We have a shot at supplying the big appliance brand we already work for with a cleaning robot, sold under their name. They want a robot vacuum that also mops, with a docking station that empties its dust, refills its water, and washes and dries its mops. They'd take 50,000 sets a year, and they reopen the price every year. So I want the set under 150 euros at our gate, with something left to take out later.

The station stands in a hall or kitchen. It gets 450 mm of width, 500 of height and 550 of depth, counting whatever the robot drives over and the mains plug behind. The set should stay under 16 kg with empty tanks. The robot must get under furniture with 110 mm of room, turn round between chair legs 400 apart, and cross 18 mm door sills. I need three hours on a charge (the quiet setting is fine) and 8 kPa of suction at full power. It should carry 300 ml of dust and 150 ml of water. The station needs 2.5 litres of clean water you can really use, room for as much dirty water, and 3 litres of dust. Wet mops must not drag over a short-pile rug. Expect pet hair, spills and careless owners.

Mains is 230 V through a standard IEC C13 lead with a 10 A limit, and it has to pass household appliance safety (IEC 60335). We mould, assemble and test in house and have our own toolroom. Around us are the usual suppliers for die casting, sheet metal, machining, pressings, cold-formed parts, springs, rubber, foam, extrusions, printed boards, cable sets, motors and batteries.

---

**What the hall and the price ask**

I estimate the robot at 3 kg. The hardest cases are the drive up into the station, the sill, a jammed brush, and the suction that empties the bin. That suction also pulls on the station's own walls. Water and 230 V share one housing. At 50,000 sets a year moulds pay, so the price is won by using the same pieces many times over.

**Tanks above the robot**

Tanks, bag, blower, pumps, heater and supply fill about 402 × 286 × 311 mm = 36 litres. Beside the 357 mm bay, at the full 500 by 550 mm, that takes 130 mm and makes the station 487 wide, against 450 allowed. Behind the bay, at 450 by 500, it takes 159 mm; with 372 for bay and ramp, 19 are left for the mains plug. So the two tanks and the bag stand side by side over the bay, 130 apart. The station comes to 402 wide, 472 deep with its ramp, and 445 high.

From the bottom up there are a plinth with the wash tray, a base with the bay, a band with supply and control board, a shell with pumps and heater, and a deck with the wells. The robot backs in and stands 7 degrees nose down, which leaves room for the tray under its tail.

**A round body, with room for a turret**

A round body of 350 mm with its wheels on the middle turns within about 360, as the mop pads reach 180 from its middle. A square-fronted one of that width would sweep its corners wider. The lid lies at 79 mm and the scanner's cap at 97, so the 110 mm limit allows a bought lidar. It also works in the dark, where cameras alone would not.

**Mops that wash where they stand**

A flat dragged cloth would need a moving scrubber in the station. Two spinning pads, 132 across and 135 apart, clean themselves on studs in the tray.

For rugs, a cam with 5 mm of throw lifts both mop drives by 10 mm on two guide pins. At mid-lift the two springs push about 8 N and the drives weigh about 4.5 N. That takes 12.5 × 5 = 63 N mm from a gear motor rated at 100.

The pads then hang 9 mm up. If the tail settles on its skid roller, which sits 5 mm off the floor, about 4 mm remain at their rear edge.

**One gear train, five times**

Bought gear motors would put another maker's margin into every drive. Instead, both wheels, both mops and the side brush use the same three stages of 12 against 44 teeth, module 0.7, which gives 49.3 to 1. One cluster gear appears eleven times in each robot, so one mould family serves 550,000 gears a year. Mops and side brush also share one type of motor.

- **Wheels:** a 10 degree ramp asks 3 × 9.81 × sin 10° = 5.1 N, or 0.09 N m a wheel. The drive is rated at 0.2, with a peak of 0.8. At 81 rpm the 70 mm tyres run at 0.3 m/s.
- **Mops:** a wet pad under 4 N with a friction of 0.8 needs 4 × 0.8 × 44 = 140 N mm. The motor's 5 W at 8,900 rpm is 5.4 N mm; times 49.3 and 0.7 for losses, that is about 185.
- **Roller:** it needs speed, so two stages, 6.9 to 1 in all, give 1,200 rpm from a 14 W motor, rated at 0.08 N m.

The gears are acetal, and the cluster gears turn on steel pins. Ball bearings carry the mop spindles, the roller and the wheel end of each axle, whose tip runs in a plain acetal bore. The side brush runs in plain acetal bores, which is cheaper and enough for its light load.

**Grip without starving the mops**

Each wheel hangs on an arm that is also its gear case, with the pivot 58.8 mm ahead of the axle. It drops by 58.8 × sin 25° = 25 mm. A spring of 15.5 N on a 28 mm lever presses the tyre down with 15.5 × 28 / 58.8 = 7.4 N. A stronger spring takes load off the pads, and a weaker one takes it off the tyres.

With only the springs' 14.8 N on the tyres, the ramp alone needs a friction of 5.1 / 14.8 = 0.345. With drag I estimate 0.43, and 0.7 at the ramp's edge and over the chocks that hold the docked robot. The tyres are therefore TPE with cross lugs.

For sills, the bumper's lip lies at 22 mm, and two sloping ribs under the nose lift the caster onto the edge.

**Dust, from floor to bag**

The roller floats on two pivots, and a rubber boot slides on the bin's slanted face. The bin holds about 370 ml ahead of a pleated filter. A bought 45 W fan is rated at 10 kPa. In the station a 1,000 W blower draws the bin empty with 28 kPa, through a 28 mm riser into a bag of about 3.4 litres.

That suction loads the bag well's long wall with 0.028 × 240 × 165 = 1.1 kN. Four pilasters 10 mm deep stiffen it, and webs tie the well to its neighbour. Its sag is still to be worked out.

**Water over mains parts**

A pump for the dirty water would clog with hair. An air pump draws on the dirty tank instead, so the waste passes a strainer, a hose, a standpipe and a duckbill, but no pump. It rises about 392 mm, to the duckbill's tip, which takes 3.8 kPa of the pump's 8.

Spills in the two tank wells drain into the shell's floor. Every passage there has a kerb, and one hose leads to the wash tray. Level sensors watch both tanks and the tray. The housings round the mains parts are ABS V0, and the blower's is PP V0.

Blower, heater and dryer draw 4.3, 4.1 and 0.5 A, and are switched in turn.

**What is moulded and what is not**

Most housings, tanks and ducts are ABS, with walls mostly of 1.6 to 3 mm, draft and thread-forming screws. Thermoforming could not give the bosses and seats. Glass-filled nylon goes only into the pivot caps and the roller's core. Axles and spindles are cold headed and ground, springs are coiled from stainless wire, and flat gaskets are die cut from foam.

The navigation computer gives off 4 W. It sits on a stamped, black-anodised aluminium plate with two fins, which I expect to keep it below 80 °C; I have yet to measure that in the closed robot.

**Leads, building and service**

Every robot unit has its own lead to a keyed plug, with slack at each moving drive. The deck's units share one loom, long enough to plug in with the deck held up. Station leads are plugged in while the band is open and drawn up as the shell goes on. With one plug type for the two station pumps and the valve, the pumps could be swapped, and emptying a full tray would then pump more water into it, beside the 230 V dryer. So these three have plugs of 2.5, 2 and 1.5 mm pitch, both at the board and at the unit, and none fits another's socket. The station's last hoses are pushed on through a 290 by 60 mm rear opening.

Wheel, roller and mop drives are built aside. Then come the ducts, bumper, computer, board and battery, then the deck, and last bin, tank, lid, brush and mops. The owner lifts out bin, tanks and bag, pulls the mops off their spindles, and unclips the roller guard.

**Verdicts**

- **Station size:** met with the lid shut. 402 wide, 445 high, and 472 deep, which leaves 78 for the mains plug. The open lid reaches up to about 710, and a tank needs about 600 to lift clear of its well, so the owner needs free room above the 500 allowed. Before the station's moulds are ordered, I have to ask the buyer whether the 500 also holds while it is being filled and emptied.
- **Mass:** met, 14.2 kg against 16.
- **Robot:** met. 97 high against 110, and it turns within about 360 against 400; only the side brush's soft bristles sweep wider.
- **18 mm sills:** the lip clears them by 4; the climb is to be tested. The tyre meets the edge at arccos(17 / 35) = 61 degrees, where friction alone would need 1.8. If the lugs don't hook on, they must get deeper or the wheels larger.
- **Three hours:** to be tested. 14.4 × 5.2 = 75 Wh allows 25 W on average. The fan at full power would use that alone in 1.7 hours. The mops' 2 × 0.14 × 18.9 / 0.7 = 7.6 W and 5.5 for computer and lidar leave 12 for the motors' own losses and all else; if the quiet setting needs more, the battery must grow.
- **8 kPa:** the fan is rated at 10; at the floor it is to be tested.
- **Robot's dust and water:** met, about 370 ml and 200 ml against 300 and 150.
- **Station's water and dust:** met. About 3 litres of clean water above the empty sensor, 3.1 of dirty water, and 3.4 of dust, against 2.5, 2.5 and 3.
- **Short-pile rugs:** to be tested, with 4 mm at the worst edge; if the pads touch, the lift must grow.
- **Pet hair and careless owners:** to be tested. The controller stops a jammed brush or roller, and the roller comes out for cleaning.
- **Mains:** met on current, at most 4.3 A and the 60 W supply against 10 A, with a fused C14 inlet. IEC 60335 is to be tested.
- **150 euros:** not costed, nor is what can come out later; I owe both sums before any mould is ordered. The shared gears and motors, the plain ABS and the bushed side brush serve it.

Some weak spots stay open. Grip at the ramp's edge and the chocks is the first to try; if the tyres slip, both must get lower. The spring skews each wheel, by perhaps 1.4 degrees after creep. That moves the tyre's far edge by 94 × tan 1.4° = 2.3 of its 3 mm gap, so a creep test must come before the chassis mould. The heat plate covers one screw of the side brush drive and has to come off first, and before it the main board, which overlaps it.

design.py (build123d, millimetres) builds the pieces and their assembly, and ends with product, the parts list, where each made piece names the folder of its shop programs. Its other words: bodies: what moves as one, the first standing still; joins: how the copies of a body hold; joints: a tree, each at 0 in the pose drawn; stops: copies that meet at the end of a range; couples: gears, screws, belts and cables; followers: pushed along until they touch; springs: their two ends; cables: drawn only; order: each copy with the way it comes from, and how far; show: about six seconds of the product at work; bends: pressed aside as the other moves; limbs: a latch, tab or flap that bends as part of its piece; yearly: how many are made in a year; spec: the ratings, loads, sizes and flows of such a product; drives: what moves each axis. Part 1 of 5:

FILE: design.py
"""Robot vacuum and mop, docked in its service station."""

import math
from functools import cache

from build123d import *


# ---------------------------------------------------------------- sizes: mouldings and screws
WALL, SKIN, SHELL_WALL, RAMP_WALL = 2.2, 3, 2.6, 2.8  # walls of the robot, of the station, of its shell and ramp
DRAFT, DEEP, CORED, SHUT_OFF = 1, 0.6, 0.5, 5  # degrees of draft: usual, on deep walls, in holes, where steel shuts on steel
SKIN_FILLET, FILLET, THIN_FILLET = 1.5, 1.1, 0.8  # inside corners: of the station's walls, of the robot's and the tanks', of thin walls and ribs
LAND = 2.9  # the straight part of a moulded seat
SMALL, MEDIUM, LARGE = 2.2, 2.9, 3.5  # thread-forming screws
PILOT = {SMALL: 1.7, MEDIUM: 2.3, LARGE: 2.8}
CLEAR = {SMALL: 2.6, MEDIUM: 3.4, LARGE: 4.2}
BOSS = {SMALL: 4.8, MEDIUM: 6, LARGE: 7}
HEAD = {SMALL: (4.2, 1.8), MEDIUM: (5.5, 2.4), LARGE: (6.6, 2.9)}
TIGHT, BOND = 0.04, 0.1  # interference of pressed seats, and play of bonded ones
REACH = 320  # side openings run out this far, as their mould slides do

# ---------------------------------------------------------------- sizes: station
STATION_W, STATION_D, STATION_H, CORNER = 402, 286, 445, 30
FOOT_Z, PLINTH_Z, BAY_Z, BAND_Z, SHELL_Z, CREASE_Z, LID_Z = 2, 36, 134, 150, 188, 202, 430
BEVEL = 15  # degrees: the chamfers of shell and lid
BAND_INSET = 3.5
LIGHT_X, LIGHT_Y, LIGHT_Z, LIGHT_H = 121, 31, 169, 2
BASE_X, BASE_FRONT, BASE_REAR, BAY_X, BAY_REAR = 194, 26, 281, 178.5, 186
RAMP_FRONT, RAMP_R, RAMP_EDGE, RAMP_SLOPE = -186, 48, 3, 10
TRACK_IN, TRACK_OUT, APRON_IN, APRON_Y = 103, 133, 91, -128
TREAD_PITCH, TREAD_H = 4, 0.6
CHOCK_H = 3  # a rib ahead of each wheel keeps the docked robot from rolling off
NOTCH_W, NOTCH_H = 64, 8  # the shallow notch over the bay
HOOD_W, HOOD_L, HOOD_Z = 38, 26, 139  # the hood over the robot's tail
COVE_W, COVE_H = 44, 7  # the ramp's edges sweep up to the base
RAMP_PEGS, PEG_D, TONGUE_Z = [(-60, 14), (60, 14)], 8, FOOT_Z + SKIN  # the ramp plugs into two tongues of the plinth
FEET = [(x, y) for x in (-165, 165) for y in (50, 225)]
BASE_SCREWS = [(x * s, y) for s in (-1, 1) for x, y in ((176, 172), (165, 255))]
BAND_SCREWS = [(x, y) for x in (-150, 150) for y in (38, 185)]
BASE_GATE, BAND_GATE, DIMPLE_D, DIMPLE_H = (0, 140), (0, 120), 10, 0.6  # each has a dimple for the other's gate mark
TRAY_GATE, LID_GATE, PANEL_GATE = (18, 113), 10, 8  # the place of one gate and the widths of two; their marks lie in reliefs too
SHELL_SCREWS = [(x * s, y) for s in (-1, 1) for x, y in ((182, 44), (172, 258))]
TRAY_R, TRAY_Z, SPINE_END = 70, 20, 134
TRAY_SENSOR, TRAY_FULL, SENSOR_WAY = 52, 26, (52, 195.5)
WELL_X, WELL_Y, WELL_W, WELL_L, WELL_R, WELL_Z = (-130, 0, 130), 136, 118, 240, 14, 262  # clean tank, dirty tank, bag
WELL_RIB, TANK_TOP, FULL_Z, EMPTY_Z = 3.6, 420, 404, 293
PILASTERS, PILASTER_W, PILASTER_D, PILASTER_Z = [72 + 46 * k for k in range(4)], 22, 10, 418  # they brace the bag's well against the suction
LATCH_Y, FLUTE, LUG_W, LUG_H, LATCH_L = 65, 4.5, 12, 14, 24  # the dirty tank's latches lie in flutes
DECK_SCREWS = [(-130, 35), (-130, 237), (0, 35), (0, 237), (160, 190)]
CLEAN_PORT, DIRTY_PORTS, FILLER, HANDLE_SPAN = (0, 72), [(-22, 72), (22, 72)], (0, -88), 100  # from a tank's middle
BLOWER, BLOWER_Z, BLOWER_H, BLOWER_SCREW = (130, 95), 157, 94, 46
RISER, RISER_D, RISER_BORE, RISER_Z, RISER_TOP = (118, 224), 32, 28, 109, 380
CARD_W, CARD_Y, MOUTH_W, MOUTH_Z = 52, -26.4, 32, (2.4, 33.6)  # the bag's collar and its opening, from the top of the riser
DUCT_Z, DUCT_Y = 89, 156  # the emptying mouth's height and root
HOSE_WAY, WIRE_WAY, PUMP_WAY = (-40, 255), (-150, 248), (-60, 52)  # two through shell floor, band and base roof, and the last through the shell floor only
WELL_DRAINS, DRAIN, SPOUT = [(-100, 28), (30, 28)], (-8, 250), 8  # spilt water runs from the wells into the shell's floor, and by a hose to the wash tray
KERB, SEAT_Z, DRYER_Z = 10, 195, 44  # holes and screws in that floor, and the dryer, stand clear of it
SERVICE_W, SERVICE_H, SERVICE_Z, SERVICE_SCREWS, PANEL = 290, 60, 239, 300, 2  # the rear opening, by which hoses and plugs are reached
LID_REAR, HINGE_Y, HINGE_Z, HINGE_X, LID_TAIL = 271, 275.5, 434.5, 110, (3.6, 9)
HINGE_D, KNUCKLE = 4, 4.2  # pin, and the pitch of five knuckles
UNITS = {"clean pump": (-135, 100, 64), "air pump": (-55, 100, 74), "valve": (15, 90, 44), "heater": (-90, 165, 130)}  # x, y, screw spacing
SUPPLY, DRYER, UNIT_BOSS = (-95, 205, 132), (0, 229.8, 96), 8
CONTROL, CONTROL_W, CONTROL_L = (-75, 95), 110, 70
CONTROL_HOLES = [(x * (CONTROL_W / 2 - 5), y * (CONTROL_L / 2 - 5)) for x in (-1, 1) for y in (-1, 1)]
CONTROL_PLUGS = {  # middles of the sockets on the station board
    "supply": (-38, 29), "relays": (-25, 29), "charge": (-12, 29), "clean pump": (0, 29), "air pump": (12, 29), "valve": (24, 29),
    "thermistors": (-49, 8), "levels": (-49, -8), "beacon": (49, 8), "light": (49, -8),
}
WASTE_X, WASH_Z, DRY_W, DRY_H = 52, 64, 64, 6  # waste and drain hoses, wash nozzles and drying slots in the bay's rear wall
INLET, INLET_W, INLET_H, INLET_HOLES = (-110, 80), 27.5, 31, 36  # the cut-out of a fused IEC 60320 C14 inlet

# ---------------------------------------------------------------- sizes: robot, from the floor under its middle, front at -y
DOCK_Y, DOCK_Z, TILT, UNDOCK = 12, 35, 7, 370  # where it stands in the station, and its way out onto the floor
ROBOT_R, ROBOT_H = 175, 97
SIDE_R, SIDE_LEAN = 172.5, 3  # the flank at the top of the lip, and its degrees of lean
LIP_Z, LIP_TOP, BUMPER_TOP, DECK_Z, TOP_Z = 22, 30, 76, 74.5, 79
PANEL_R, SEAM = 160, [(95, -68), (130, -56), (153, -33)]
BUMPER_TRAVEL, SKIRT_Y = 4, 5.5
WINDOW_W, WINDOW_Z, WINDOW_H, LENS_X, LENS_Z = 64, 54.5, 29, 18, 54
SLOT_X, SLOT_W, SLOT_H = 45, 6.5, 19
RECESS = [(77, 71), (77, 45), (47, 35)]
FLANK_Y, FLANK_W, FLANK_Z, FLANK_H = -24, 24, 47, 26
TURRET_Y, TURRET_R, TURRET_RIM, RING_R, POST_W = -68, 36, 7, 42, 3.6
TURRET_POSTS = ((270, POST_W), (40, 6), (140, 6))  # degrees and width
TURRET_TRAVEL, TURRET_SPRING, TURRET_SENSOR = 1.5, (38.2, TURRET_Y - 9, 73.3), (0, -120)  # a knock slides the cap back and trips a light barrier
KEYS_Y, KEYS_W, KEYS_L = -139, 36, 11
POWER_BUTTON, DECK_SOCKET, SPEAKER = (-60, -42), (-50, -131), (-100, -100)  # under the lid and the deck
FLOOR_Z, DISH_R, RIM_R, STEP_Y, REAR_Z = 12, 162, 167, 12, 22  # underside, and the top of the raised rear floor
REAR_POST = (94, 130)
POSTS, POST_Z = [(x * s, y) for s in (-1, 1) for x, y in ((60, -141), (160.5, 20), REAR_POST)] + [(115.5, -100), (-90, -64)], 64
TAB_X, TAB_POST_Y, TAB_END, SPRING_SEAT = 36, -149, -139, -121  # the bumper's guides
FLANK_POSTS = [(-158.5, -3), (158.5, -3)]  # they hold the bumper's ends
CLIMB_X, CLIMB = 36, [(-162.5, 21.5), (-135, 4), (-130, 4), (-118.5, 12)]  # two ribs lift the nose, and so the caster, onto a threshold
BUMPER_BOSSES = (-74, -46, -19, 19, 46, 74)  # degrees from dead ahead
BAY = (-42, 94, -114.5, -75.5, 50)  # the battery's bay: x, x, y, y, roof
ANNEX, BATTERY_SOCKET = (105.5, -104, -84), (99.6, -95)  # room at its end for the pack's lead and plug: x, y, y
BAY_SCREWS = [(-49.5, -84), (101.5, -109)]
BOARD, BOARD_W, BOARD_L, BOARD_Z = (28, -95), 132, 66, 56
BOARD_HOLES = [(x * (BOARD_W / 2 - 5), y * 14) for x in (-1, 1) for y in (-1, 1)]
PLUGS = {  # middles of the sockets on the main board
    "right wheel": (-53, -27), "side brush": (-42, -27), "right flank": (-12.5, -27), "computer": (3.5, -27), "floor": (22, -27), "left flank": (42.5, -27), "deck": (-46, -18),
    "mops": (44, -18), "battery": (57, 0), "fan": (22, 24), "roller": (33.5, 26.5), "left wheel": (44.5, 26.5), "charge": (59.5, 24),
}
CLIFFS = [place for s in (-1, 1) for place in (Pos(s * 25, -148) * Rot(0, 0, 90), Rot(0, 0, s * 54.5) * Pos(0, -153))]  # ahead of the caster, and of each wheel
CARPET = (73, -128)
CASTER_Y, CASTER_TRAIL, CASTER_D, CASTER_ROOF = -138, 5, 20, 27
SKID_Y, SKID_Z, SKID_D, SKID_SCREWS = 160, 5, 12, [(-10, 162.5), (10, 162.5)]  # its roller carries the tail when the mops are up
BRACKET_POSTS, BRACKET_Z, BRACKET_Y = [(-14, -143), (14, -143)], 42, -152
COMPUTER = (0, -129, 52)  # x, y, screw spacing
SPREADER_T, SPREADER_W, SPREADER_D = 1.5, 96, 21  # the aluminium plate under it
FIN_X, FIN_Y, FIN_H = (52, 90), -3.5, 23  # that plate's two upturned fins, from the computer's middle
COMPUTER_Z = BRACKET_Z + 2 + SPREADER_T
LIDAR_Z, LIDAR_EARS = 62, [(x, TURRET_Y + y) for x in (-34, 34) for y in (-27, 27)]
RING_SCREWS = (60, 120, 240, 300)  # degrees
LID_MAGNETS = [(x * s, y) for s in (-1, 1) for x, y in ((112, -54), (88, 100))]
KEEPER_D, KEEPER_H, MAGNET_TOP = 8, 2, 75.2  # the lid's keepers stand in wells of the deck

# gears: all of one module, twelve teeth against forty-four, three times over
MODULE, SHIFT, BACKLASH, PINION_TEETH, WHEEL_TEETH = 0.7, 0.35, 0.16, 12, 44
STAGE = WHEEL_TEETH / PINION_TEETH
CENTRES = MODULE * (PINION_TEETH + WHEEL_TEETH) / 2
FACE, PINION_FACE, OUTPUT_FACE, ROLLER_FACE, WEB = 3.2, 6.8, 6.3, 4, 2.2
LEVELS = (3.5, 7.3, 10.8)  # heights in a gearbox count from its motor face
PLATE, CASE_H, CASE_WALL, CASE_R = 2, 17.6, 1.8, 18.8
PIN_D, PIN_L, PIN_Z, PIN_SLOT, MOTOR_HOLES = 3, 18, (1, 1.6), 0.6, 17
AXLE_D, KNURL_D, KNURL_L, TIP_D = 6, 5.5, OUTPUT_FACE + 0.3, 5  # axles and spindles step down, so that the knurl passes their bearing; ground to m5
BEARING_Z = 1.2

# wheels
WHEEL_X, WHEEL_D, WHEEL_W, RIM_D, LUGS, WHEEL_DROP = 117.5, 70, 18, 60, 20, 25
ARM_X, ARM_L, BARREL_R, BARREL_L = 127, 3 * CENTRES, 14.3, 20
PIVOT_PLAY, TYRE_GAP = 0.24, 3  # across the arm's barrel in each saddle, and from the tyre to the inner wall of its well
SADDLE_SET = 0.1  # each saddle is set off against the spring's pull, so that this play doesn't skew the wheel
HORN, SPRING_X, SPRING_END = 28, 136, 28
BUTTRESS_Y, BUTTRESS_Z = (-42.5, -37.5), 33  # it backs the outer saddle, which takes the spring's pull
WELL_IN, WELL_OUT, WELL_FRONT, WELL_REAR, WELL_ROOF, LOW_ROOF = 101.5, 150, -74.6, 38, 71.2, 51
CAP_Y, DROP_SWITCH, SWITCH_Z, PLUNGER = -79.3, (143, -19), 62, (-44.7, 56.5)  # the switch's screw, and the tip of its plunger in y, z

# roller
ROLLER_Y, ROLLER_Z, ROLLER_D, ROLLER_L, ROLLER_X, TUNNEL_R = -20, 20, 42, 165, 76.2, 21.5  # blades and bristles bend by 1 on the floor
ROLLER_GEAR, ROLLER_PINION, ROLLER_RISE, ROLLER_CASE_H = 34, 18, 25, 12.6
TUNNEL_X, TUNNEL_Z, FLOAT_Y, FLOAT_Z, FLOAT, FLOAT_ARMS = (-94, 81), 8, -64, 18, 6, (-60, 20)
TUNNEL_LUGS, OUTLET = [(-26, 48), (-5, 48)], (-30, 30, 27, 41)
GUARD_HOOKS, GUARD_Z, GUARD_WINDOW = (-55, 45), TUNNEL_Z - 2.4, 17.8
SQUEEGEE = [(0, 0), (5.2, 0), (5.2, -0.9), (1.4, -1), (1.6, -5.3), (0.8, -5.3)]  # its section, from the rear edge of the guard's window

# side brush
BRUSH, BRUSH_R, BRUSH_ARMS = (-97, -101), 68, (-67, 53, 173)
BRUSH_PRESS = 1.5  # the floor bends the tips of its tufts up by this much
BRUSH_TRAIN = (0, -70, 70)  # degrees from each shaft to the next, from the brush back to its motor
BRUSH_EARS = [(-112.5, -87.5), (-77.4, -80.4), (-53.5, -131.5)]

# mops, bin, fan and tank
MOP_X, MOP_Y, PAD_D, PAD_H, MOP_LIFT, HEX = 67.5, 92, 132, 5, 10, 8
PAD_PRESS = 1  # the floor lifts the mops by this much against their springs
MOP_TRAIN, GEARBOX_Z = (180, 180, 40), 42
GUIDES, CAM_Y, CAM_Z, CAM_D = [(-72, 113), (72, 113)], 110, 37, 16
BIN_X, BIN_Y, BIN_STEP, BIN_TOP, BIN_CORNER = (-88, 72), (-24, 14, 58), 53, 74.2, 13.5
FILTER, BIN_INLET, BIN_PORT = (-70, 30, 32, 68), (-30, 30, 32, 43), (24, 48, 29, 43)
FILTER_D, RAIL_T, RAIL_GAP, RAIL_LIP, RAIL_TOP = 10, 1.9, 1, 2.5, 64  # the filter's frame seats on two rails in the bin
BIN_CATCHES, CATCH_Z, CHIN, CHIN_X, DUCT_X = (-54, 38), (69.2, 71.6), 14, 36, 73.1
FAN, FAN_Z, FAN_EARS, PLENUM_Y = (-116, 72), 42, (80, 195, 300), (60, 71.5)
PUMP, DRIPS, DUCT_TOP = (117, 80), [(-92, 106), (92, 106)], 50
TANK_X, TANK_Y, TANK_R, TANK_Z, TANK_OUTLET = 86, (121.5, 156), 166, DECK_Z, (15, 62)
BULKHEAD_T, BULKHEAD_Z, BULKHEAD_FILLET = 1.5, 39, 0.5  # a wall from one rear post to the other carries the floor under the mop lift, and locates the tank
OVERFLOW, TANK_SENSOR = (0, 134), (-24, TANK_Y[1] + 0.7, 66)
CONTACT_X, CONTACT_Y, CONTACT_Z, REFILL_Z = 30, 164.5, 43, 62
FUNNEL_D, FUNNEL_THROAT, VALVE_L, NOZZLE_Y = 20, 6.6, 7.5, 160.4


# ---------------------------------------------------------------- sketches and features
def lean(height, draft=DRAFT):
    return abs(height) * math.tan(math.radians(draft))


def polar(r, degrees, centre=(0, 0)):
    return centre[0] + r * math.cos(math.radians(degrees)), centre[1] + r * math.sin(math.radians(degrees))


def both(points):
    """The points and their mirror images across x = 0, in order round an outline."""
    return [*points, *[(-x, *rest) for x, *rest in reversed(points)]]


def disc(d, *centres):
    with BuildSketch() as sketch:
        with Locations(*(centres or [(0, 0)])):
            Circle(d / 2)
    return sketch.sketch


def poly(*corners):
    """Corners (x, y) or (x, y, radius)."""
    with BuildSketch() as sketch:
        Polygon(*[c[:2] for c in corners], align=None)
        for x, y, r in (c for c in corners if len(c) > 2 and c[2]):
            fillet(sketch.vertices().sort_by_distance((x, y, 0))[0], r)
    return sketch.sketch


def rect(x0, x1, y0, y1, r=0):
    return poly((x0, y0, r), (x1, y0, r), (x1, y1, r), (x0, y1, r))


def patch(w, h, *centres, r=0):
    with BuildSketch() as sketch:
        with Locations(*(centres or [(0, 0)])):
            RectangleRounded(w, h, r) if r else Rectangle(w, h)
    return sketch.sketch


def shrunk(sketch, by):
    with BuildSketch() as smaller:
        add(sketch)
        if by:
            offset(amount=-by, kind=Kind.INTERSECTION)
    return smaller.sketch


def eased(sketch, r, corners=None):
    """The sketch with these corners rounded, or all."""
    with BuildSketch() as smooth:
        add(sketch)
        fillet([smooth.vertices().sort_by_distance(c)[0] for c in corners or sketch.vertices()], r)
    return smooth.sketch


def hexagon(across):
    return poly(*[polar(across / math.sqrt(3), 60 * k) for k in range(6)])


def hull(*circles, less=0):
    """A belt round circles (x, y, r) that are listed anticlockwise."""
    pairs = list(zip(circles, circles[1:] + circles[:1]))
    out = [math.degrees(math.atan2(b[1] - a[1], b[0] - a[0]) - math.acos((a[2] - b[2]) / math.dist(a[:2], b[:2]))) for a, b in pairs]
    with BuildSketch() as sketch:
        with BuildLine():
            for k, (a, b) in enumerate(pairs):
                arc = (out[k] - out[k - 1]) % 360
                ThreePointArc(*[polar(a[2] - less, out[k] - arc * f, a) for f in (1, 0.5, 0)])
                Line(polar(a[2] - less, out[k], a), polar(b[2] - less, out[k], b))
        make_face()
    return sketch.sketch


def prism(sketch, start, end, draft=DRAFT, along="Z"):
    """The sketch, drawn at start, run to end; it narrows by the draft. Along X it is drawn in y, z; along Y in x, z."""
    plane, sign = {"X": (Plane.YZ, 1), "Y": (Plane.XZ, -1), "Z": (Plane.XY, 1)}[along]
    plane, way = plane.offset(start * sign), plane.z_dir * (end - start) * sign
    solids = [Solid.extrude(plane * face, way) for face in sketch.faces()]
    if draft:
        sides = lambda solid: [f for f in solid.faces() if abs(f.normal_at().dot(plane.z_dir)) < 0.5]
        solids = [s.draft(sides(s), Plane(plane.origin, z_dir=way), draft) for s in solids]
    return Part(solids)


def level_edges(form, z):
    return [edge for edge in form.edges() if all(abs((edge @ k).Z - z) < 0.001 for k in (0, 0.4, 1))]


def rounded(form, z, r):
    """The form, with its edges at this height rounded."""
    return Part([solid.fillet(r, level_edges(solid, z)) for solid in form.solids()])


def cup(sketch, start, end, r, draft=DRAFT):
    """An upright prism whose far end is rounded."""
    return rounded(prism(sketch, start, end, draft), end, r)


def blend(part, z, r):
    """Rounds the corners in which the last feature stands on the floor or roof at this height."""
    fillet([edge for edge in level_edges(part.part, z) if edge in part.edges(Select.LAST)], r)


def pad(*feature, **how):
    add(prism(*feature, **how))


def cut(*feature, **how):
    add(prism(*feature, **how), mode=Mode.SUBTRACT)


def take(*tools):
    add([solid for tool in tools for solid in tool.solids()], mode=Mode.SUBTRACT)


def turn(*profile, mode=Mode.ADD):
    """Revolves a profile of (r, z) about Z."""
    add(Solid.revolve(Plane.XZ * poly(*profile).face(), 360, Axis.Z), mode=mode)


def bosses(points, root, top, screw, floor=None, blended=None):
    """Screw bosses, their pilot holes cored down to the floor. blended: the part on which their roots are rounded."""
    pad(disc(BOSS[screw] + 2 * lean(top - root, DEEP), *points), root, top, DEEP)
    if blended:
        blend(blended, root, THIN_FILLET)
    cut(disc(PILOT[screw] + 0.06, *points), top, root if floor is None else floor, CORED)


def press_seat(d, centre, floor, mouth):
    """A straight land that grips the outer ring, and a flared lead-in."""
    land = floor + math.copysign(LAND, mouth - floor)
    cut(disc(d - TIGHT, centre), floor, land, 0)
    cut(disc(d - TIGHT, centre), land, mouth, -3)


def posts(points, back, top, screw, wall, threaded=False, blind=False):
    """Tall posts, cored from the back of the floor. The screw lies inside, or bites in a boss at the tip; a blind one lets no water in."""
    way = math.copysign(1, top - back)
    shoulder, bore = top - way * (8 * threaded + 3 * blind), HEAD[screw][0] + 1 + 2 * lean(top - back, DEEP)
    pad(disc(bore + 3.2, *points), back + way * wall / 2, shoulder, DEEP)
    if threaded:
        pad(disc(BOSS[screw] + 0.2, *points), shoulder, top, DEEP)
    cut(disc(bore, *points), back, shoulder - way * 2, DEEP)
    cut(disc((PILOT if threaded else CLEAR)[screw], *points), top, shoulder + way * (0.4 if blind else -3), 0)


def spaced(x, y, span):
    return [(x - span / 2, y), (x + span / 2, y)]


ROBOT = Pos(0, DOCK_Y, DOCK_Z) * Rot(TILT, 0, 0)


def docked(x, y, z):
    """A point of the robot, in the station's frame."""
    return tuple((ROBOT * Pos(x, y, z)).position)


def flank(z, inset=0):
    return SIDE_R - lean(1, SIDE_LEAN) * (z - LIP_TOP) - inset


def drum(z0, z1, inset=0):
    """The robot's round body between two heights."""
    return Solid.make_cone(flank(z0, inset), flank(z1, inset), z1 - z0, Plane.XY.offset(z0))


def plan(inset):
    """The station's outline."""
    return rect(inset - STATION_W / 2, STATION_W / 2 - inset, inset, STATION_D - inset, CORNER - inset)


def base_plan(inset):
    x, front, rear = BASE_X - inset, BASE_FRONT + inset, BASE_REAR - inset
    return poly(*both([(x, front, max(2 - inset, 0)), (x, rear, 26 - inset)]))


def bay_plan(front, more=0):
    r = 3 + more
    return poly(*both([(BAY_X + more, front, r), (BAY_X + more, 115 + more / 4, r), (145 + more * 0.7, BAY_REAR + more, r)]))


# ---------------------------------------------------------------- station: base, ramp and wash tray
AXLE = docked(0, 0, WHEEL_D / 2)
CASTER_AXLE = docked(0, CASTER_Y + CASTER_TRAIL, CASTER_D / 2)
PAD_Y = docked(0, MOP_Y, 0)[1]
PIN_TIP, REFILL = docked(CONTACT_X, CONTACT_Y, CONTACT_Z), docked(0, NOZZLE_Y, REFILL_Z)


def track(y, centre=AXLE, d=WHEEL_D):
    """Height of the slope on which a wheel rests."""
    return centre[2] - d / 2 / math.cos(math.radians(RAMP_SLOPE)) + lean(1, RAMP_SLOPE) * (y - centre[1])


def ramp_form(inset, drop):
    """The ramp's top, lowered by drop, over its outline."""
    x, front, rear = BASE_X - inset, RAMP_FRONT + inset, BASE_FRONT - 0.3 - inset
    toe = AXLE[1] - (track(AXLE[1]) - RAMP_EDGE - TREAD_H) / lean(1, RAMP_SLOPE)
    side = lambda *line: poly((RAMP_FRONT - 5, -5), *[(y, z - drop) for y, z in line], (BASE_FRONT + 5, -5))
    floor = lambda y: track(y) - TREAD_H
    caster = lambda y: track(y, CASTER_AXLE, CASTER_D)
    end = BASE_FRONT + 5

    def cove(s, y, w, h):
        foot, middle, crest, heel = [(s * (BASE_X + 1 - w * u), y, floor(y) - drop - 0.2 + h * v) for u, v in ((1, 0), (0.5, 0.3), (0, 1), (0, 0))]
        return Wire([Edge.make_three_point_arc(foot, middle, crest), Edge.make_line(crest, heel), Edge.make_line(heel, foot)])

    with BuildPart() as part:
        pad(side((RAMP_FRONT - 5, RAMP_EDGE), (toe, RAMP_EDGE), (end, floor(end))), -x - 5, x + 5, 0, "X")
        nose = side((RAMP_FRONT, RAMP_EDGE - 0.2), (-166, caster(-166)), (-108, caster(-108)), (-50, floor(-50) - 0.2))
        add(prism(nose, inset - APRON_IN, APRON_IN - inset, 0, "X"))
        for s in (-1, 1):  # the wings that funnel the wheels onto their tracks, and their raised edges
            wing = prism(side((APRON_Y - 12, floor(APRON_Y - 12) - 0.2), (end, floor(end) + 2.6)), s * 120, s * (x + 5), 0, "X")
            add(wing & prism(poly((s * (176 + inset), APRON_Y - 12), (s * (x + 4), APRON_Y - 12), (s * (x + 4), end), (s * (TRACK_OUT + inset), end), (s * (TRACK_OUT + inset), -70)), 0, 60, 0))
            add(Solid.make_loft([cove(s, APRON_Y, COVE_W / 8, COVE_H / 8), cove(s, end, COVE_W, COVE_H + 2.6)], ruled=True))
        add(prism(poly(*both([(x, front, RAMP_R - inset), (x, rear)])), -1 if inset else 0, 60, DEEP), mode=Mode.INTERSECT)
    return part.part


def ramp_notches():
    """The plinth's tongues pass through the rear wall."""
    return prism(patch(24, 8, *[(x, BASE_FRONT - 2) for x, _ in RAMP_PEGS]), 0, TONGUE_Z, SHUT_OFF)


def make_ramp():
    rows = [RAMP_FRONT + 4 + TREAD_PITCH * k for k in range(52)]
    top = lambda y: max(track(y), RAMP_EDGE + TREAD_H)
    treads = Sketch([poly((y - 1.6, top(y - 1.6) - 1.2), (y + 1.6, top(y + 1.6) - 1.2), (y + 1, top(y + 1)), (y - 1, top(y - 1))).face() for y in rows])
    with BuildPart() as part:
        add(ramp_form(0, 0))
        for s in (-1, 1):
            lane = [(APRON_IN + 1, RAMP_FRONT + 2), (152, RAMP_FRONT + 2), (170, -178), (183, -162), (183, -144), (174, -144), (TRACK_OUT - 1.5, -72), (TRACK_OUT - 1.5, 24), (TRACK_IN, 24), (TRACK_IN, APRON_Y), (APRON_IN + 1, APRON_Y)]
            add(prism(treads, s * APRON_IN, s * BASE_X, 0, "X") & prism(poly(*[(s * x, y) for x, y in lane]), 0, 60, 0))
        y, z = polar(WHEEL_D / 2 + 0.1, RAMP_SLOPE - 90 - math.degrees(math.acos(1 - 2 * CHOCK_H / WHEEL_D)), AXLE[1:])
        chock = prism(poly((y - 2.4, z - 6), (y + 0.6, z - 6), (y, z), (y - 1.8, z)), -BASE_X, BASE_X, 0, "X")
        add(chock & prism(patch(WHEEL_W + 8, 10, *spaced(0, y, 2 * WHEEL_X)), z - 6, z))
        grid = patch(2.2, 180, *[(x, -61) for x in (-WHEEL_X, 0, WHEEL_X)]) + patch(2 * BASE_X, 2.2, (0, -96), (0, -36))
        take(ramp_form(RAMP_WALL, RAMP_WALL) - prism(grid + disc(PEG_D + 2 * lean(40 - TONGUE_Z, DEEP), *RAMP_PEGS), 40, 0, DEEP))
        cut(disc(4.6, *RAMP_PEGS), 0, 30, DEEP)
        take(ramp_notches())
    return part.part


def tray_plan(r):
    return hull((-MOP_X, PAD_Y, r), (MOP_X, PAD_Y, r))


def make_plinth():
    under = PLINTH_Z - SKIN
    with BuildPart() as part:
        pad(base_plan(-0.3), FOOT_Z, PLINTH_Z, DEEP)
        grid = patch(2, 260, *spaced(0, 153, 300)) + patch(2 * BASE_X, 2, (0, 200)) + patch(2, 110, *[(x, 226) for x in (-72, 0, 72)])
        room = base_plan(SKIN - 0.4)
        hollow = prism(eased(room, SKIN_FILLET, room.vertices().group_by(Axis.Y)[0]), FOOT_Z, under, DEEP) - cup(tray_plan(TRAY_R + 2.4), PLINTH_Z, TRAY_Z - SKIN, FILLET + SKIN)
        take(rounded(hollow - prism(grid, PLINTH_Z, FOOT_Z + 4, DEEP), under, THIN_FILLET))
        take(cup(tray_plan(TRAY_R), PLINTH_Z, TRAY_Z, FILLET))
        cut(disc(DIMPLE_D, TRAY_GATE), TRAY_Z, TRAY_Z - DIMPLE_H, 30)
        pad(patch(22, 22, *[(x, y + 2.5) for x, y in RAMP_PEGS], r=2), FOOT_Z, TONGUE_Z)
        cut(disc(PEG_D - TIGHT, RAMP_PEGS[0]) + patch(PEG_D + 2, PEG_D - TIGHT, RAMP_PEGS[1], r=3), TONGUE_Z, FOOT_Z, DEEP)  # a hole and a slot
        pad(disc(16, *FEET), under, FOOT_Z + 1)
        blend(part, under, THIN_FILLET)
        take(cup(disc(11, *FEET), PLINTH_Z, FOOT_Z + 1 + SKIN, FILLET))
        pad(patch(2.4, 30, *[(x, 50) for x in (-182.2, 182.2)]), PLINTH_Z, PLINTH_Z + 8)  # tongues in the base's side walls
        cut(disc(CLEAR[LARGE], *BASE_SCREWS), PLINTH_Z, under, 0)
        bosses(spaced(*DRYER), PLINTH_Z, DRYER_Z, MEDIUM, under)
        pad(patch(60, 2, *[(DRYER[0], DRYER[1] + y) for y in (-30, 30)]), PLINTH_Z, DRYER_Z)
        pad(patch(2 * (BASE_X - SKIN) - 0.6, 2, (0, BAY_REAR + 5)), PLINTH_Z, PLINTH_Z + 6)  # a kerb between the bay and the mains parts
        cut(patch(9, 5, SENSOR_WAY, r=2), PLINTH_Z, under, 0)
    return part.part


def bay_ports():
    """Emptying mouth, charging pins, beacon, nozzles, hoses and drying slots in the bay's rear wall, and the notch over the bay."""
    holes = disc(RISER_D + BOND, (RISER[0], DUCT_Z)) + disc(10 + BOND, *spaced(0, PIN_TIP[2], 2 * CONTACT_X)) + patch(24 + BOND, 12 + BOND, (0, PIN_TIP[2]), r=2)
    holes += disc(8 + BOND, (0, REFILL[2]), *spaced(0, WASH_Z, 2 * MOP_X)) + disc(10, *spaced(0, WASH_Z, 2 * WASTE_X)) + patch(DRY_W / 2 - 2, DRY_H, *spaced(0, WASH_Z, DRY_W / 2 + 2), r=2)
    notch = prism(rect(-NOTCH_W / 2, NOTCH_W / 2, BAND_Z - NOTCH_H, BAND_Z + NOTCH_H, 6), BASE_FRONT + 2.2, BAY_REAR - REACH, 0, "Y")
    return prism(holes, BAY_REAR + 5, BAY_REAR - REACH, 0, "Y") + notch


def base_vents():
    """The mains inlet (IEC 60320 C14 with fuse) and the blower's exhaust."""
    holes = patch(INLET_W + 0.4, INLET_H + 0.4, INLET, r=1) + disc(CLEAR[MEDIUM], *spaced(*INLET, INLET_HOLES)) + patch(4, 50, *[(10 * k, 95) for k in range(-4, 9)], r=1.5)
    return prism(holes, BASE_REAR - 6, BASE_REAR + REACH, 0, "Y")


def base_ways():
    return disc(RISER_D + 2, RISER) + disc(30, HOSE_WAY, WIRE_WAY) + disc(14, DRAIN) + patch(60, 40, (45, 230), r=5)


def make_base():  # its upright walls lean by the draft
    roof, front = BAND_Z - SKIN, BASE_FRONT + SKIN
    with BuildPart() as part:
        pad(base_plan(0), PLINTH_Z, BAND_Z, DEEP)
        take(cup(bay_plan(front), PLINTH_Z, roof, FILLET, DEEP))
        cut(bay_plan(0), PLINTH_Z, BAY_Z, DEEP)
        room = base_plan(SKIN) - bay_plan(0, 1.4)
        take(cup(eased(room, 2.4, room.vertices().group_by(Axis.Y)[0]), PLINTH_Z, roof, FILLET, DEEP))
        hood = lambda i: poly(*both([(HOOD_W / 2 - i, BAY_REAR - HOOD_L + i, 6 - i), (HOOD_W / 2 - i, BAY_REAR - i / 4)]))
        pad(hood(0), roof, HOOD_Z)
        cut(hood(2.5), BAND_Z, HOOD_Z + 2.5)
        posts(BASE_SCREWS, BAND_Z, PLINTH_Z, LARGE, SKIN, True)
        pad(disc(BOSS[LARGE] + 0.2, *BAND_SCREWS), roof, roof - 7, DEEP)
        cut(disc(PILOT[LARGE], *BAND_SCREWS), BAND_Z, roof - 7, 0)
        cut(base_ways(), BAND_Z, roof, 0)
        cut(disc(DIMPLE_D, BAND_GATE), BAND_Z, BAND_Z - DIMPLE_H, 30)
        take(bay_ports(), base_vents())
    return part.part


def over_pads(z):
    """All that lies above a level of the docked robot."""
    return ROBOT * prism(patch(400, 400, (0, MOP_Y)), z, z + 100, 0)


def make_wash_tray():
    """Each nozzle fills a gutter, whose water runs down the rear arm under the pad. The robot's skid rolls in and out on the spine, level with the rim."""
    top, floor = 56, TRAY_Z + 2
    wells = [((s * MOP_X, PAD_Y), (90, 210, 330)) for s in (-1, 1)]
    rim, end = PAD_Y + TRAY_R - 2.4, BAY_REAR - 3

    def star(more):
        arms = [Pos(*c) * Rot(0, 0, a) * rect(0, 66.6 + 3 * more if a == 90 else 58 + more, -5 - more, 5 + more) for c, turns in wells for a in turns]
        return eased(disc(32 + 2 * more, *[c for c, _ in wells]) + arms, 2)

    def spine(more, root, front):
        slope = poly((0, 0), (SPINE_END + floor + 1.4 * more, 0), (SPINE_END + floor + 1.4 * more - 60, 60), (0, 60))
        return prism(rect(-5 - more, 5 + more, PAD_Y - TRAY_R + front, BAY_REAR), root, top) & prism(slope, -10, 10, 0, "X")

    with BuildPart() as part:
        add(cup(tray_plan(TRAY_R), top, TRAY_Z, FILLET + 2))
        take(rounded(prism(tray_plan(TRAY_R - 2), top, floor) - prism(star(2), floor, top) - spine(2, floor, 1.7), floor, FILLET))
        take(over_pads(-1))
        for edge in (top + 1.5, top - 4.6):
            pad(patch(14, end - rim, *spaced(0, (rim + end) / 2, 2 * MOP_X)), top - 1.7, edge)
        take(prism(patch(10, 20, *spaced(0, end - 12, 2 * MOP_X)), top + 2, top - 5) & over_pads(-1))
        studs = [polar(r, a, c) for c, turns in wells for a in turns for r in (22, 30, 38, 46, 54)]
        add(prism(disc(3.4, *studs), 34, top) - over_pads(0))
        for core in (prism(star(0), TRAY_Z, top) - over_pads(-3)).solids():
            take(core.fillet(FILLET, core.faces().sort_by(Axis.Z)[-1].edges()))
        core = (spine(-0.1, TRAY_Z, 2.9) - over_pads(-3)).solid()
        take(core.fillet(FILLET, core.edges() - level_edges(core, TRAY_Z)))
    return part.part


def strainer_slits():
    """The tray drains through them."""
    return prism(patch(2, 40, *[(5 * i, 0) for i in range(-3, 4)]), 0, 4, 3)


def make_strainer():
    with BuildPart() as part:
        pad(patch(48, 32, r=6), 0, 10)
        cut(patch(44.8, 28.8, r=4.4), 0, 8.4)
        cut(disc(2.5, *[(5 * i, 5 * j) for i in range(-3, 4) for j in range(-2, 3) if abs(i) > 1 or j < 0]) + disc(9, (0, 6)), 10, 8.4, 0)
        take(strainer_slits())
    return part.part


def elbow_bores():
    front, top = DUCT_Y - RISER[1], RISER_Z - DUCT_Z
    mouth = prism(disc(RISER_D + 4), front - 30, front, 0, "Y") + prism(disc(RISER_BORE - 1.2), front, 0, DEEP, "Y")
    return mouth, prism(disc(RISER_D + 9), top + 50, top + 14, 0) + prism(disc(RISER_D + 0.3), top + 14, top, CORED) + cup(disc(RISER_BORE + 1.6), top, -15.5, FILLET, DEEP)


def make_elbow():
    top = RISER_Z - DUCT_Z
    with BuildPart() as part:
        turn((0, -18.6), (RISER_D / 2 + 1, -18), (RISER_D / 2 + 1, top - 3), (RISER_D / 2 + 2.5, top - 1), (RISER_D / 2 + 2.5, top + 14), (0, top + 14))
        pad(disc(RISER_D), DUCT_Y - RISER[1], 0, 0, "Y")
        take(*elbow_bores())
    return part.part


def make_riser():  # PVC pipe 32 x 2
    with BuildPart() as part:
        pad(disc(RISER_D) - disc(RISER_BORE), 0, RISER_TOP - RISER_Z, 0)
    return part.part


def bag_inlet_bore():
    mouth = rect(-MOUTH_W / 2, MOUTH_W / 2, *MOUTH_Z, 3)
    bore = prism(mouth, CARD_Y, 16, CORED, "Y").solid()
    return bore.fillet(FILLET, bore.faces().sort_by(Axis.Y)[-1].edges()) + prism(mouth, CARD_Y, -REACH, 0, "Y")


def make_bag_inlet():
    """It turns the dust into the top of the bag, whose card collar wedges in its rails."""
    frame, top = patch(CARD_W + 6.4, 9.2, (0, CARD_Y + 0.2), r=1), MOUTH_Z[1] + 7.4
    with BuildPart() as part:
        pad(rect(-MOUTH_W / 2 - 2.5, MOUTH_W / 2 + 2.5, CARD_Y + 3, 18.5, 2), 0, MOUTH_Z[1] + 2.2, DEEP)
        pad(frame, 0, top, DEEP)
        pad(frame, 0, -8, DEEP)
        pad(disc(RISER_D + 4.6), 0, -RISER_D / 2, DEEP)
        cut(disc(RISER_D + 0.2), -RISER_D / 2, 0)  # a taper socket, which grips the riser by more than both sizes scatter
        cut(disc(RISER_BORE), 0, 3, 0)
        cut(patch(CARD_W + 1.4, 4.4, (0, CARD_Y)), top, -6, DEEP)
        cut(patch(CARD_W - 8, 6, (0, CARD_Y - 3)), top, 0, DEEP)
        take(bag_inlet_bore())
    return part.part


def make_mouth_seal():
    """Only its thin lip presses on the robot."""
    with BuildPart() as part:
        for outer, inset in ((RISER_D + 7, -2.5), (RISER_D + 1.4, 0.5)):
            add(prism(disc(outer) - disc(RISER_D - 1), DUCT_Y + 10, 100, 0, "Y") - Pos(-RISER[0], 0, -DUCT_Z) * ROBOT * drum(0, 80, inset))
    return part.part


def bay_wall(z):
    return BAY_REAR - lean(z - PLINTH_Z, DEEP)


def nozzle(reach, point=0):
    with BuildPart() as part:
        pad(disc(14), 0, 1.6)
        pad(disc(5.6), 1.6, reach)
        pad(disc(8), 0, -LAND, 0)
        pad(disc(5.6), -LAND, -13)
        cut(disc(3), -13, reach - point, CORED)
        if point:
            cut(disc(2), reach - point, reach, CORED)
            turn((1.7, reach), (2.8, reach), (2.8, reach - point), mode=Mode.SUBTRACT)
    return part.part


def make_refill_nozzle():
    """The robot's funnel leads its point into the soft mouth of the valve."""
    return nozzle(bay_wall(REFILL[2]) - REFILL[1], 6)


def make_wash_nozzle():
    return nozzle(2.4)


def make_dryer_gasket():
    with BuildPart() as part:
        pad(patch(DRY_W + 8, DRY_H + 8, r=4) - patch(DRY_W, DRY_H, r=2), 0, 3, 0)
    return part.part


# ---------------------------------------------------------------- station: band, shell, tank deck and lid
def light_slot():
    return prism(rect(LIGHT_X, STATION_W / 2 + 5, LIGHT_Z, LIGHT_Z + LIGHT_H), LIGHT_Y, LIGHT_Y - REACH, 0, "Y")


def make_band():  # its upright walls lean by the draft
    floor, foot = BAND_Z + SKIN, BAND_INSET + lean(SHELL_Z - BAND_Z - 1.5, DEEP)
    with BuildPart() as part:
        pad(plan(BAND_INSET), SHELL_Z, BAND_Z + 1.5, DEEP)
        pad(plan(foot), BAND_Z + 1.5, BAND_Z, 45)
        take(cup(plan(BAND_INSET + SKIN), SHELL_Z, floor, FILLET, DEEP))
        posts(SHELL_SCREWS, BAND_Z, SEAT_Z, LARGE, SKIN, True)
        bosses(spaced(*SUPPLY) + [(CONTROL[0] + x, CONTROL[1] + y) for x, y in CONTROL_HOLES], floor, floor + 6, MEDIUM, BAND_Z)
        cut(base_ways() + disc(CLEAR[LARGE], *BAND_SCREWS), floor, BAND_Z, 0)
        cut(disc(DIMPLE_D, BASE_GATE), BAND_Z, BAND_Z + DIMPLE_H, 30)
        take(light_slot())
    return part.part


def make_light_guide():
    inset = BAND_INSET + lean(SHELL_Z - LIGHT_Z, DEEP)
    with BuildPart() as part:
        pad((plan(inset) - plan(inset + 8)) & rect(LIGHT_X + 0.1, STATION_W, 0, LIGHT_Y - 0.1), 0, LIGHT_H)
    return part.part


def service_outline(rim=1, less=0):
    return patch(SERVICE_W + 20 * rim - 2 * less, SERVICE_H + 8 * rim - 2 * less, r=3 + 2 * rim - less)


def service_opening():
    """The opening, the rebate for the rear panel, and the pilots of its screws."""
    behind = lambda sketch, start: prism(Pos(0, SERVICE_Z) * sketch, start, REACH, 0, "Y")
    relief = patch(PANEL_GATE + 4, SERVICE_H + 8 + 2 * DIMPLE_H, r=0.5)  # for the panel's gate mark, either way up
    rebate = behind(service_outline() + relief, STATION_D - 8) - prism(plan(PANEL), LID_Z, CREASE_Z, DEEP)
    return rebate + behind(service_outline(0), STATION_D - 8) + behind(disc(PILOT[MEDIUM], *spaced(0, 0, SERVICE_SCREWS)), STATION_D - 12)


def make_shell():  # its upright walls lean by the draft
    """Its floor is a pan: every hole has a kerb, and the one way out is the drain."""
    floor, waist = SHELL_Z + SKIN, lean(LID_Z - CREASE_Z, DEEP)
    ways = lambda more: disc(116 + more, BLOWER) + disc(RISER_D + 2 + more, RISER) + disc(30 + more, HOSE_WAY, PUMP_WAY) + disc(26 + more, WIRE_WAY)
    with BuildPart() as part:
        pad(plan(0), LID_Z, CREASE_Z, DEEP)
        pad(plan(waist), CREASE_Z, SHELL_Z, BEVEL)
        ribs = prism(patch(6, 12, *spaced(0, STATION_D - 7.6, SERVICE_SCREWS)), floor, SERVICE_Z + 3, CORED)
        take(prism(plan(SHELL_WALL), LID_Z, CREASE_Z) - ribs, cup(plan(SHELL_WALL + lean(LID_Z - CREASE_Z)), CREASE_Z, floor, FILLET, BEVEL - 4) - ribs)
        posts(DECK_SCREWS, SHELL_Z, WELL_Z, LARGE, SKIN, True, True)
        bosses([p for unit in UNITS.values() for p in spaced(*unit)], floor, floor + UNIT_BOSS, MEDIUM)
        pad(ways(3.8), floor, floor + KERB)
        cut(ways(0), SHELL_Z, floor + KERB, CORED)
        pad(disc(13.6, *SHELL_SCREWS), floor, SEAT_Z + SKIN)
        cut(disc(8.4, *SHELL_SCREWS), SHELL_Z, SEAT_Z)
        cut(disc(CLEAR[LARGE], *SHELL_SCREWS), SEAT_Z, SEAT_Z + SKIN, 0)
        pad(disc(SPOUT, DRAIN), SHELL_Z, SHELL_Z - KERB)
        cut(disc(5, DRAIN), floor, SHELL_Z - KERB, CORED)
        take(service_opening())
    return part.part


def make_rear_panel():
    with BuildPart() as part:
        pad(service_outline(1, 0.25), -PANEL, 0)
        pad(service_outline(0, 0.3) - service_outline(0, 1.9), -PANEL, -PANEL - 4)
        cut(disc(CLEAR[MEDIUM], *spaced(0, 0, SERVICE_SCREWS)), -PANEL, 0, 0)
    return part.part


BLOWER_SCREWS = [(x * BLOWER_SCREW, y * BLOWER_SCREW) for x in (-1, 1) for y in (-1, 1)]
PORTS = [(WELL_X[0] + CLEAN_PORT[0], WELL_Y + CLEAN_PORT[1]), *[(WELL_X[1] + x, WELL_Y + y) for x, y in DIRTY_PORTS]]
WELL_FLOOR = WELL_Z + SKIN
TANK_BOTTOM = WELL_FLOOR + WELL_RIB


def hinge_bores():
    return [prism(disc(HINGE_D + more, (HINGE_Y, HINGE_Z)), s * (HINGE_X - 3 * KNUCKLE), s * REACH, 0, "X") for more in (-TIGHT, 0.25) for s in (-1, 1)]


def knuckle_places(*places):
    return [s * HINGE_X + k * KNUCKLE for s in (-1, 1) for k in places]


def knuckles(corners, *places):
    """Plates of this outline about the hinge's axis."""
    plates = patch(KNUCKLE - 0.3, 60, *[(x, HINGE_Y) for x in knuckle_places(*places)])
    add(prism(Pos(HINGE_Y, HINGE_Z) * poly(*corners), -STATION_W / 2, STATION_W / 2, 0, "X") & prism(plates, LID_Z, STATION_H))

def pilasters(less):
    crown = WELL_X[2] + WELL_W / 2 - lean(LID_Z - WELL_FLOOR) - PILASTER_D
    return patch(3 * PILASTER_D - 2 * less, PILASTER_W - 2 * less, *[(crown + 1.5 * PILASTER_D, y) for y in PILASTERS], r=6 - less)


def well_forms(more, less):
    """The three wells, grown by more, and the pilasters in the bag's, shrunk by less; all corners are rounded."""
    top, floor, crest = LID_Z - more, WELL_FLOOR - more, PILASTER_Z - less
    with BuildPart() as part:
        pad(patch(WELL_W + 2 * more, WELL_L + 2 * more, *[(x, WELL_Y) for x in WELL_X], r=WELL_R + more), top, floor)
        take(cup(pilasters(less), floor, crest, 4.4 - less))
        roots = part.edges(Select.NEW).filter_by_position(Axis.Z, floor + 1, top)
    return rounded(Part([s.fillet(2 + more, [e for e in roots if e in s.edges()]) if s.center().X > WELL_W / 2 else s for s in part.solids()]), floor, SKIN_FILLET + more)


def make_tank_deck():
    wells, under, foot = [(x, WELL_Y) for x in WELL_X], LID_Z - SKIN, LID_Z - HINGE_Z
    with BuildPart() as part:
        pad(plan(SHELL_WALL + 0.3), LID_Z, under)
        add(well_forms(SKIN, 2.6))
        blend(part, under, SKIN_FILLET)
        pad(patch(18, 3.8, *[(sum(WELL_X[1:]) / 2, WELL_Y + 40 * k) for k in range(-2, 3)]), under, WELL_Z + 28, CORED)  # webs tie the bag's well to its neighbour
        fillet([edge for edge in part.edges(Select.NEW) if edge.bounding_box().max.Z > WELL_Z + 29], FILLET)
        take(well_forms(0, 0))
        mouths = part.faces().sort_by(Axis.Z)[-1].inner_wires().sort_by(Axis.X)[:2]  # the bag's well keeps the land for its seal
        fillet([edge for mouth in mouths for edge in mouth.edges()], SKIN_FILLET + SKIN)
        cut(patch(LID_GATE + 4, 5, (0, LID_REAR - 1), r=1), LID_Z, LID_Z - DIMPLE_H, 30)
        pad(disc(9, *WELL_DRAINS, wells[1]), WELL_Z, WELL_Z - 1.5)  # drip lips, and the gate's pad
        cut(disc(6, *WELL_DRAINS), WELL_FLOOR, WELL_Z - 1.5, CORED)
        pad(patch(2, 196, *[(x + s * 38, WELL_Y) for x in WELL_X for s in (-1, 1)]), WELL_FLOOR, TANK_BOTTOM)
        knuckles([(-4.3, foot), (4.5, foot), (4.3, 1.8), (1.8, 4.3), (-1.8, 4.3), (-4.2, 1.8)], -2, 0, 2)
        pad(patch(2.4, 24.5, *[(x, HINGE_Y - 5.8) for x in knuckle_places(-2, 0, 2)]), under, under - 45, DEEP)  # ribs carry the hinges into the wells
        grille = patch(5, 36, *[(BLOWER[0] + 8 * k, BLOWER[1]) for k in range(-2, 3)], r=2)
        screws = disc(CLEAR[LARGE], *DECK_SCREWS, *[(BLOWER[0] + x, BLOWER[1] + y) for x, y in BLOWER_SCREWS])
        cut(grille + screws + disc(RISER_D + 0.2, RISER) + disc(12, *PORTS), WELL_FLOOR, WELL_Z, 0)
        take(*hinge_bores()[:2])
    return part.part


LID_OPEN = math.degrees(math.atan2(LID_TAIL[1], LID_TAIL[0]) + math.asin((HINGE_Z - LID_Z) / math.hypot(*LID_TAIL)))
KNUCKLE_BELLY = [(-1.5, LID_Z - HINGE_Z), (1.7, -4), (4, -1.7), (4.3, 0.5)]


def make_station_lid():
    outline = lambda i: poly(*both([(STATION_W / 2 - i, i, CORNER - i), (STATION_W / 2 - i, LID_REAR - i, 14 - i)]))
    root, foot = LID_REAR - 5 - HINGE_Y, LID_Z - HINGE_Z
    with BuildPart() as part:
        pad(outline(0), LID_Z, STATION_H, BEVEL)
        knuckles([(root, foot), *KNUCKLE_BELLY, LID_TAIL, (root, LID_TAIL[1])], -1, 1)
        take(cup(outline(SKIN), LID_Z, STATION_H - SKIN, FILLET, BEVEL))
        pad(patch(1.8, 80, *[(x, LID_REAR - 44) for x in knuckle_places(-1, 1)]), STATION_H - SKIN, LID_Z + 5)
        take(*hinge_bores()[2:])
    return part.part


def tank_plan(inset):
    return patch(WELL_W - 2 - 2 * inset, WELL_L - 2 - 2 * inset, r=WELL_R - 1 - inset)


def fluted_plan(inset):
    """The dirty tank's outline."""
    x, y, r, half = WELL_W / 2 - 1 - inset, WELL_L / 2 - 1 - inset, WELL_R - 1 - inset, LUG_W + lean(inset, 22.5)
    edge, root = 9 - inset, 2 + inset
    flute = lambda at: [(x, at - half - FLUTE, edge), (x - FLUTE, at - half, root), (x - FLUTE, at + half, root), (x, at + half + FLUTE, edge)]
    return poly(*both([(x, -y, r), *flute(-LATCH_Y), *flute(LATCH_Y), (x, y, r)]))


def latches(out):
    """Four places, this far out from the floors of the flutes."""
    return [(s * (WELL_W / 2 - 1 - FLUTE + out), y) for s in (-1, 1) for y in (-LATCH_Y, LATCH_Y)]


TANK_H = TANK_TOP - TANK_BOTTOM
WASTE_H, PIPE_H, SEAL_Z = TANK_H - 22, TANK_H - 7, -4.5
HANDLE_FEET = [(0, -HANDLE_SPAN / 2), (0, HANDLE_SPAN / 2)]


def tank(outline):
    add(cup(outline(0), TANK_H, 0, FILLET + WALL))
    take(cup(outline(WALL), TANK_H, WALL, FILLET))


def make_clean_tank():
    with BuildPart() as part:
        tank(tank_plan)
        pad(disc(18, CLEAN_PORT), WALL, 8)
        cut(disc(14, CLEAN_PORT), 8, 0, DEEP)
    return part.part


def make_dirty_tank():  # two standpipes: the waste comes in by one, the air pump draws on the other
    with BuildPart() as part:
        tank(fluted_plan)
        pad(patch(2.4, LUG_W, *latches(-0.1)), TANK_H, TANK_H - LUG_H, DEEP)
        for port, top in zip(DIRTY_PORTS, (WASTE_H, PIPE_H)):
            pad(disc(19, port), WALL, top, DEEP)
            blend(part, WALL, FILLET)
            cut(disc(15, port), 0, top, DEEP)
    return part.part


def lid_plate(part):
    pad(tank_plan(0), 0, 2.4)
    add(cup(patch(68, 80, r=12), 0, -13, FILLET + 2))  # room for the fingers
    blend(part, 0, THIN_FILLET)
    take(cup(patch(64, 76, r=10), 2.4, -11, FILLET))
    pad(disc(11.6, *HANDLE_FEET), 0, -4.6)
    cut(disc(7.7 + BOND, *HANDLE_FEET), 2.4, -3, DEEP)


def make_tank_lid():
    with BuildPart() as part:
        lid_plate(part)
        pad(tank_plan(WALL + 0.15) - tank_plan(WALL + 1.65), 0, -3)
        pad(disc(44, FILLER), 0, -6)
        blend(part, 0, THIN_FILLET)
        cut(disc(40, FILLER), 2.4, -6, DEEP)
    return part.part


def latch_windows():
    windows, (x, _) = patch(LUG_W + 0.6, LUG_H, *spaced(0, -LUG_H / 2 - 0.1, 2 * LATCH_Y)), latches(-0.6)[-1]
    return [prism(windows, s * x, s * REACH, 0, "X") for s in (-1, 1)]


def make_dirty_lid():
    """Four loops snap over the tank's lugs, and carry it; a finger lifts them off by their ends."""
    with BuildPart() as part:
        lid_plate(part)
        pad(fluted_plan(WALL + 0.15) - fluted_plan(5.8), 0, -2)
        pad(fluted_plan(4.3) - fluted_plan(5.8), -2, -8, CORED)
        pad(patch(2.2, LUG_W + 9, *latches(1.2)), 0, 4 - LATCH_L, CORED)
        for x, y in latches(1.2):
            s = math.copysign(1, x)
            pad(poly((x - s * 0.93, 4 - LATCH_L), (x + s * 0.93, 4 - LATCH_L), (x + s * 0.89, -LATCH_L), (x + s * 0.1, -LATCH_L)), y - LUG_W / 2, y + LUG_W / 2, 0, "Y")  # lead-in
        take(*latch_windows())
    return part.part


def make_dirty_seal():
    """Its thin fin wipes the tank's wall."""
    with BuildPart() as part:
        for way in (-1, 1):
            pad(fluted_plan(3.3) - fluted_plan(4.3), SEAL_Z, SEAL_Z + way * 2.5, 0)
        pad(fluted_plan(WALL - 0.3) - fluted_plan(4), SEAL_Z, SEAL_Z + 0.9, 0)
    return part.part


def make_tank_handle():
    with BuildPart() as part:
        pad(patch(22, HANDLE_SPAN + 18, r=8), 8, 17)
        take(cup(patch(18, HANDLE_SPAN + 14, r=6), 8, 14.8, THIN_FILLET))
        pad(disc(8, *HANDLE_FEET), 14.8, -5.4, DEEP)
        cut(disc(4.8, *HANDLE_FEET), -5.4, 14.8, DEEP)
    return part.part


def make_vent_cap():
    """The clean tank breathes through it."""
    with BuildPart() as part:
        turn((1, -6), (19.6, -6), (20.5, -4.5), (20.5, 0), (24, 0), (23.8, 3), (17.6, 3), (17.4, -3.5), (1, -3.5))
    return part.part


def make_port_seal():
    """Its thin flared lip yields to the empty tank's weight, and the suction draws it tight."""
    lip = WELL_RIB + 0.7
    with BuildPart() as part:
        turn((3, -14), (4.5, -14), (6.3, -4), (6.3, 0), (12, 0), (11.9, 1.6), (8.9, 1.6), (11.5, lip - 0.35), (11.1, lip), (8, 1.6), (3.4, 1.6))
    return part.part


def make_bag_cover():
    well = lambda i: patch(WELL_W - 2 * i, WELL_L - 2 * i, r=WELL_R - i)
    with BuildPart() as part:
        pad(well(-5), 0, 2.4)
        pad(well(0.4) - well(2.2), 0, -7)
        pad(patch(WELL_W - 2.4, 1.8, *[(0, 30 * k) for k in range(-3, 4)]), 0, -9)  # ribs against the suction
        pad(patch(2, 60), 2.4, 8.5)
        blend(part, 2.4, THIN_FILLET)
    return part.part


def make_bag_seal():
    with BuildPart() as part:
        pad(patch(WELL_W + 10, WELL_L + 10, r=WELL_R + 5) - patch(WELL_W - 0.4, WELL_L - 0.4, r=WELL_R - 0.2), 0, 3, 0)
    return part.part


def blower_lead_way():
    return prism(patch(12, 10, (0, 56.5)), 0, 22, SHUT_OFF)


def make_blower_housing():
    h = WELL_Z - BLOWER_Z
    with BuildPart() as part:
        pad(disc(116), h, 0)
        pad(patch(2 * BLOWER_SCREW + 12, 2 * BLOWER_SCREW + 12, r=6), h, h - 2.5)
        cut(disc(111), h, 2.5)
        pad(disc(91.4) - disc(88.2), 2.5, 5)  # seat of the rubber mount
        pad(disc(BOSS[LARGE] + 0.2, *BLOWER_SCREWS), h - 2.5, h - 10, DEEP)
        cut(disc(PILOT[LARGE], *BLOWER_SCREWS), h, h - 10, 0)
        cut(disc(6, *[polar(49, 20 * k) for k in range(18)]) + disc(12, *[polar(19, 60 * k) for k in range(6)]), 2.5, 0, 0)
        take(blower_lead_way())
    return part.part


def make_blower_mount():
    with BuildPart() as part:
        pad(disc(88) - disc(60), 0, 5, 0)
    return part.part


def make_exhaust_filter():
    with BuildPart() as part:
        pad(patch(72, 64, r=6), 0, 3, 0)
    return part.part


# ---------------------------------------------------------------- gears and gearboxes
def teeth(count, shift):
    """An involute gear of 20 degrees, with a tooth on +x."""
    r, angle = MODULE * count / 2, math.radians(20)
    base, tip, root = r * math.cos(angle), r + MODULE * (0.9 + shift), r - MODULE * (1.2 - shift)
    involute = lambda a: math.tan(a) - a
    thick = (math.pi / 2 + 2 * shift * math.tan(angle) - BACKLASH / 2 / MODULE) / count + involute(angle)
    half = lambda at: math.degrees(thick - involute(math.acos(min(base / at, 1))))
    edges = []
    for k in range(count):
        middle = 360 * k / count
        for s in (-1, 1):
            edges.append(Edge.make_three_point_arc(*[polar(at, middle + s * half(at)) for at in (root, r + MODULE * shift / 2, tip)]))
        edges.append(Edge.make_line(polar(tip, middle - half(tip)), polar(tip, middle + half(tip))))
        edges.append(Edge.make_line(polar(root, middle + half(root)), polar(root, middle + 360 / count - half(root))))
    return Sketch([Face(Wire(edges))])


def gear_wheel(count, hub, face=FACE):
    pad(teeth(count, -SHIFT), 0, face, 0)
    cut(disc(MODULE * count - 6) - disc(hub), 0, face - WEB, 2)


def make_cluster_gear():
    with BuildPart() as part:
        gear_wheel(WHEEL_TEETH, 9.6)
        pad(teeth(PINION_TEETH, SHIFT), FACE, FACE + PINION_FACE, 0)
        cut(disc(PIN_D + 0.12), 0, FACE + PINION_FACE - 2.5, 0)
        cut(disc(PIN_D + 0.12), FACE + PINION_FACE - 2.5, FACE + PINION_FACE, -DRAFT)
    return part.part


def make_output_gear():
    with BuildPart() as part:
        gear_wheel(WHEEL_TEETH, 11, OUTPUT_FACE)
        pad(disc(8), OUTPUT_FACE, KNURL_L)
        cut(disc(KNURL_D - TIGHT), 0, KNURL_L, 0)
    return part.part


def d_shaft(d):
    """A motor shaft with its flat."""
    return disc(d) & rect(-d, d, -0.3 * d, d)


def make_pinion(count=PINION_TEETH, shaft=2, face=FACE):
    with BuildPart() as part:
        pad(teeth(count, SHIFT), 0, face + 0.6, 0)
        cut(d_shaft(shaft - TIGHT), 0, face + 0.6, 0)
    return part.part


def make_roller_pinion():
    return make_pinion(ROLLER_PINION, 3, ROLLER_FACE)
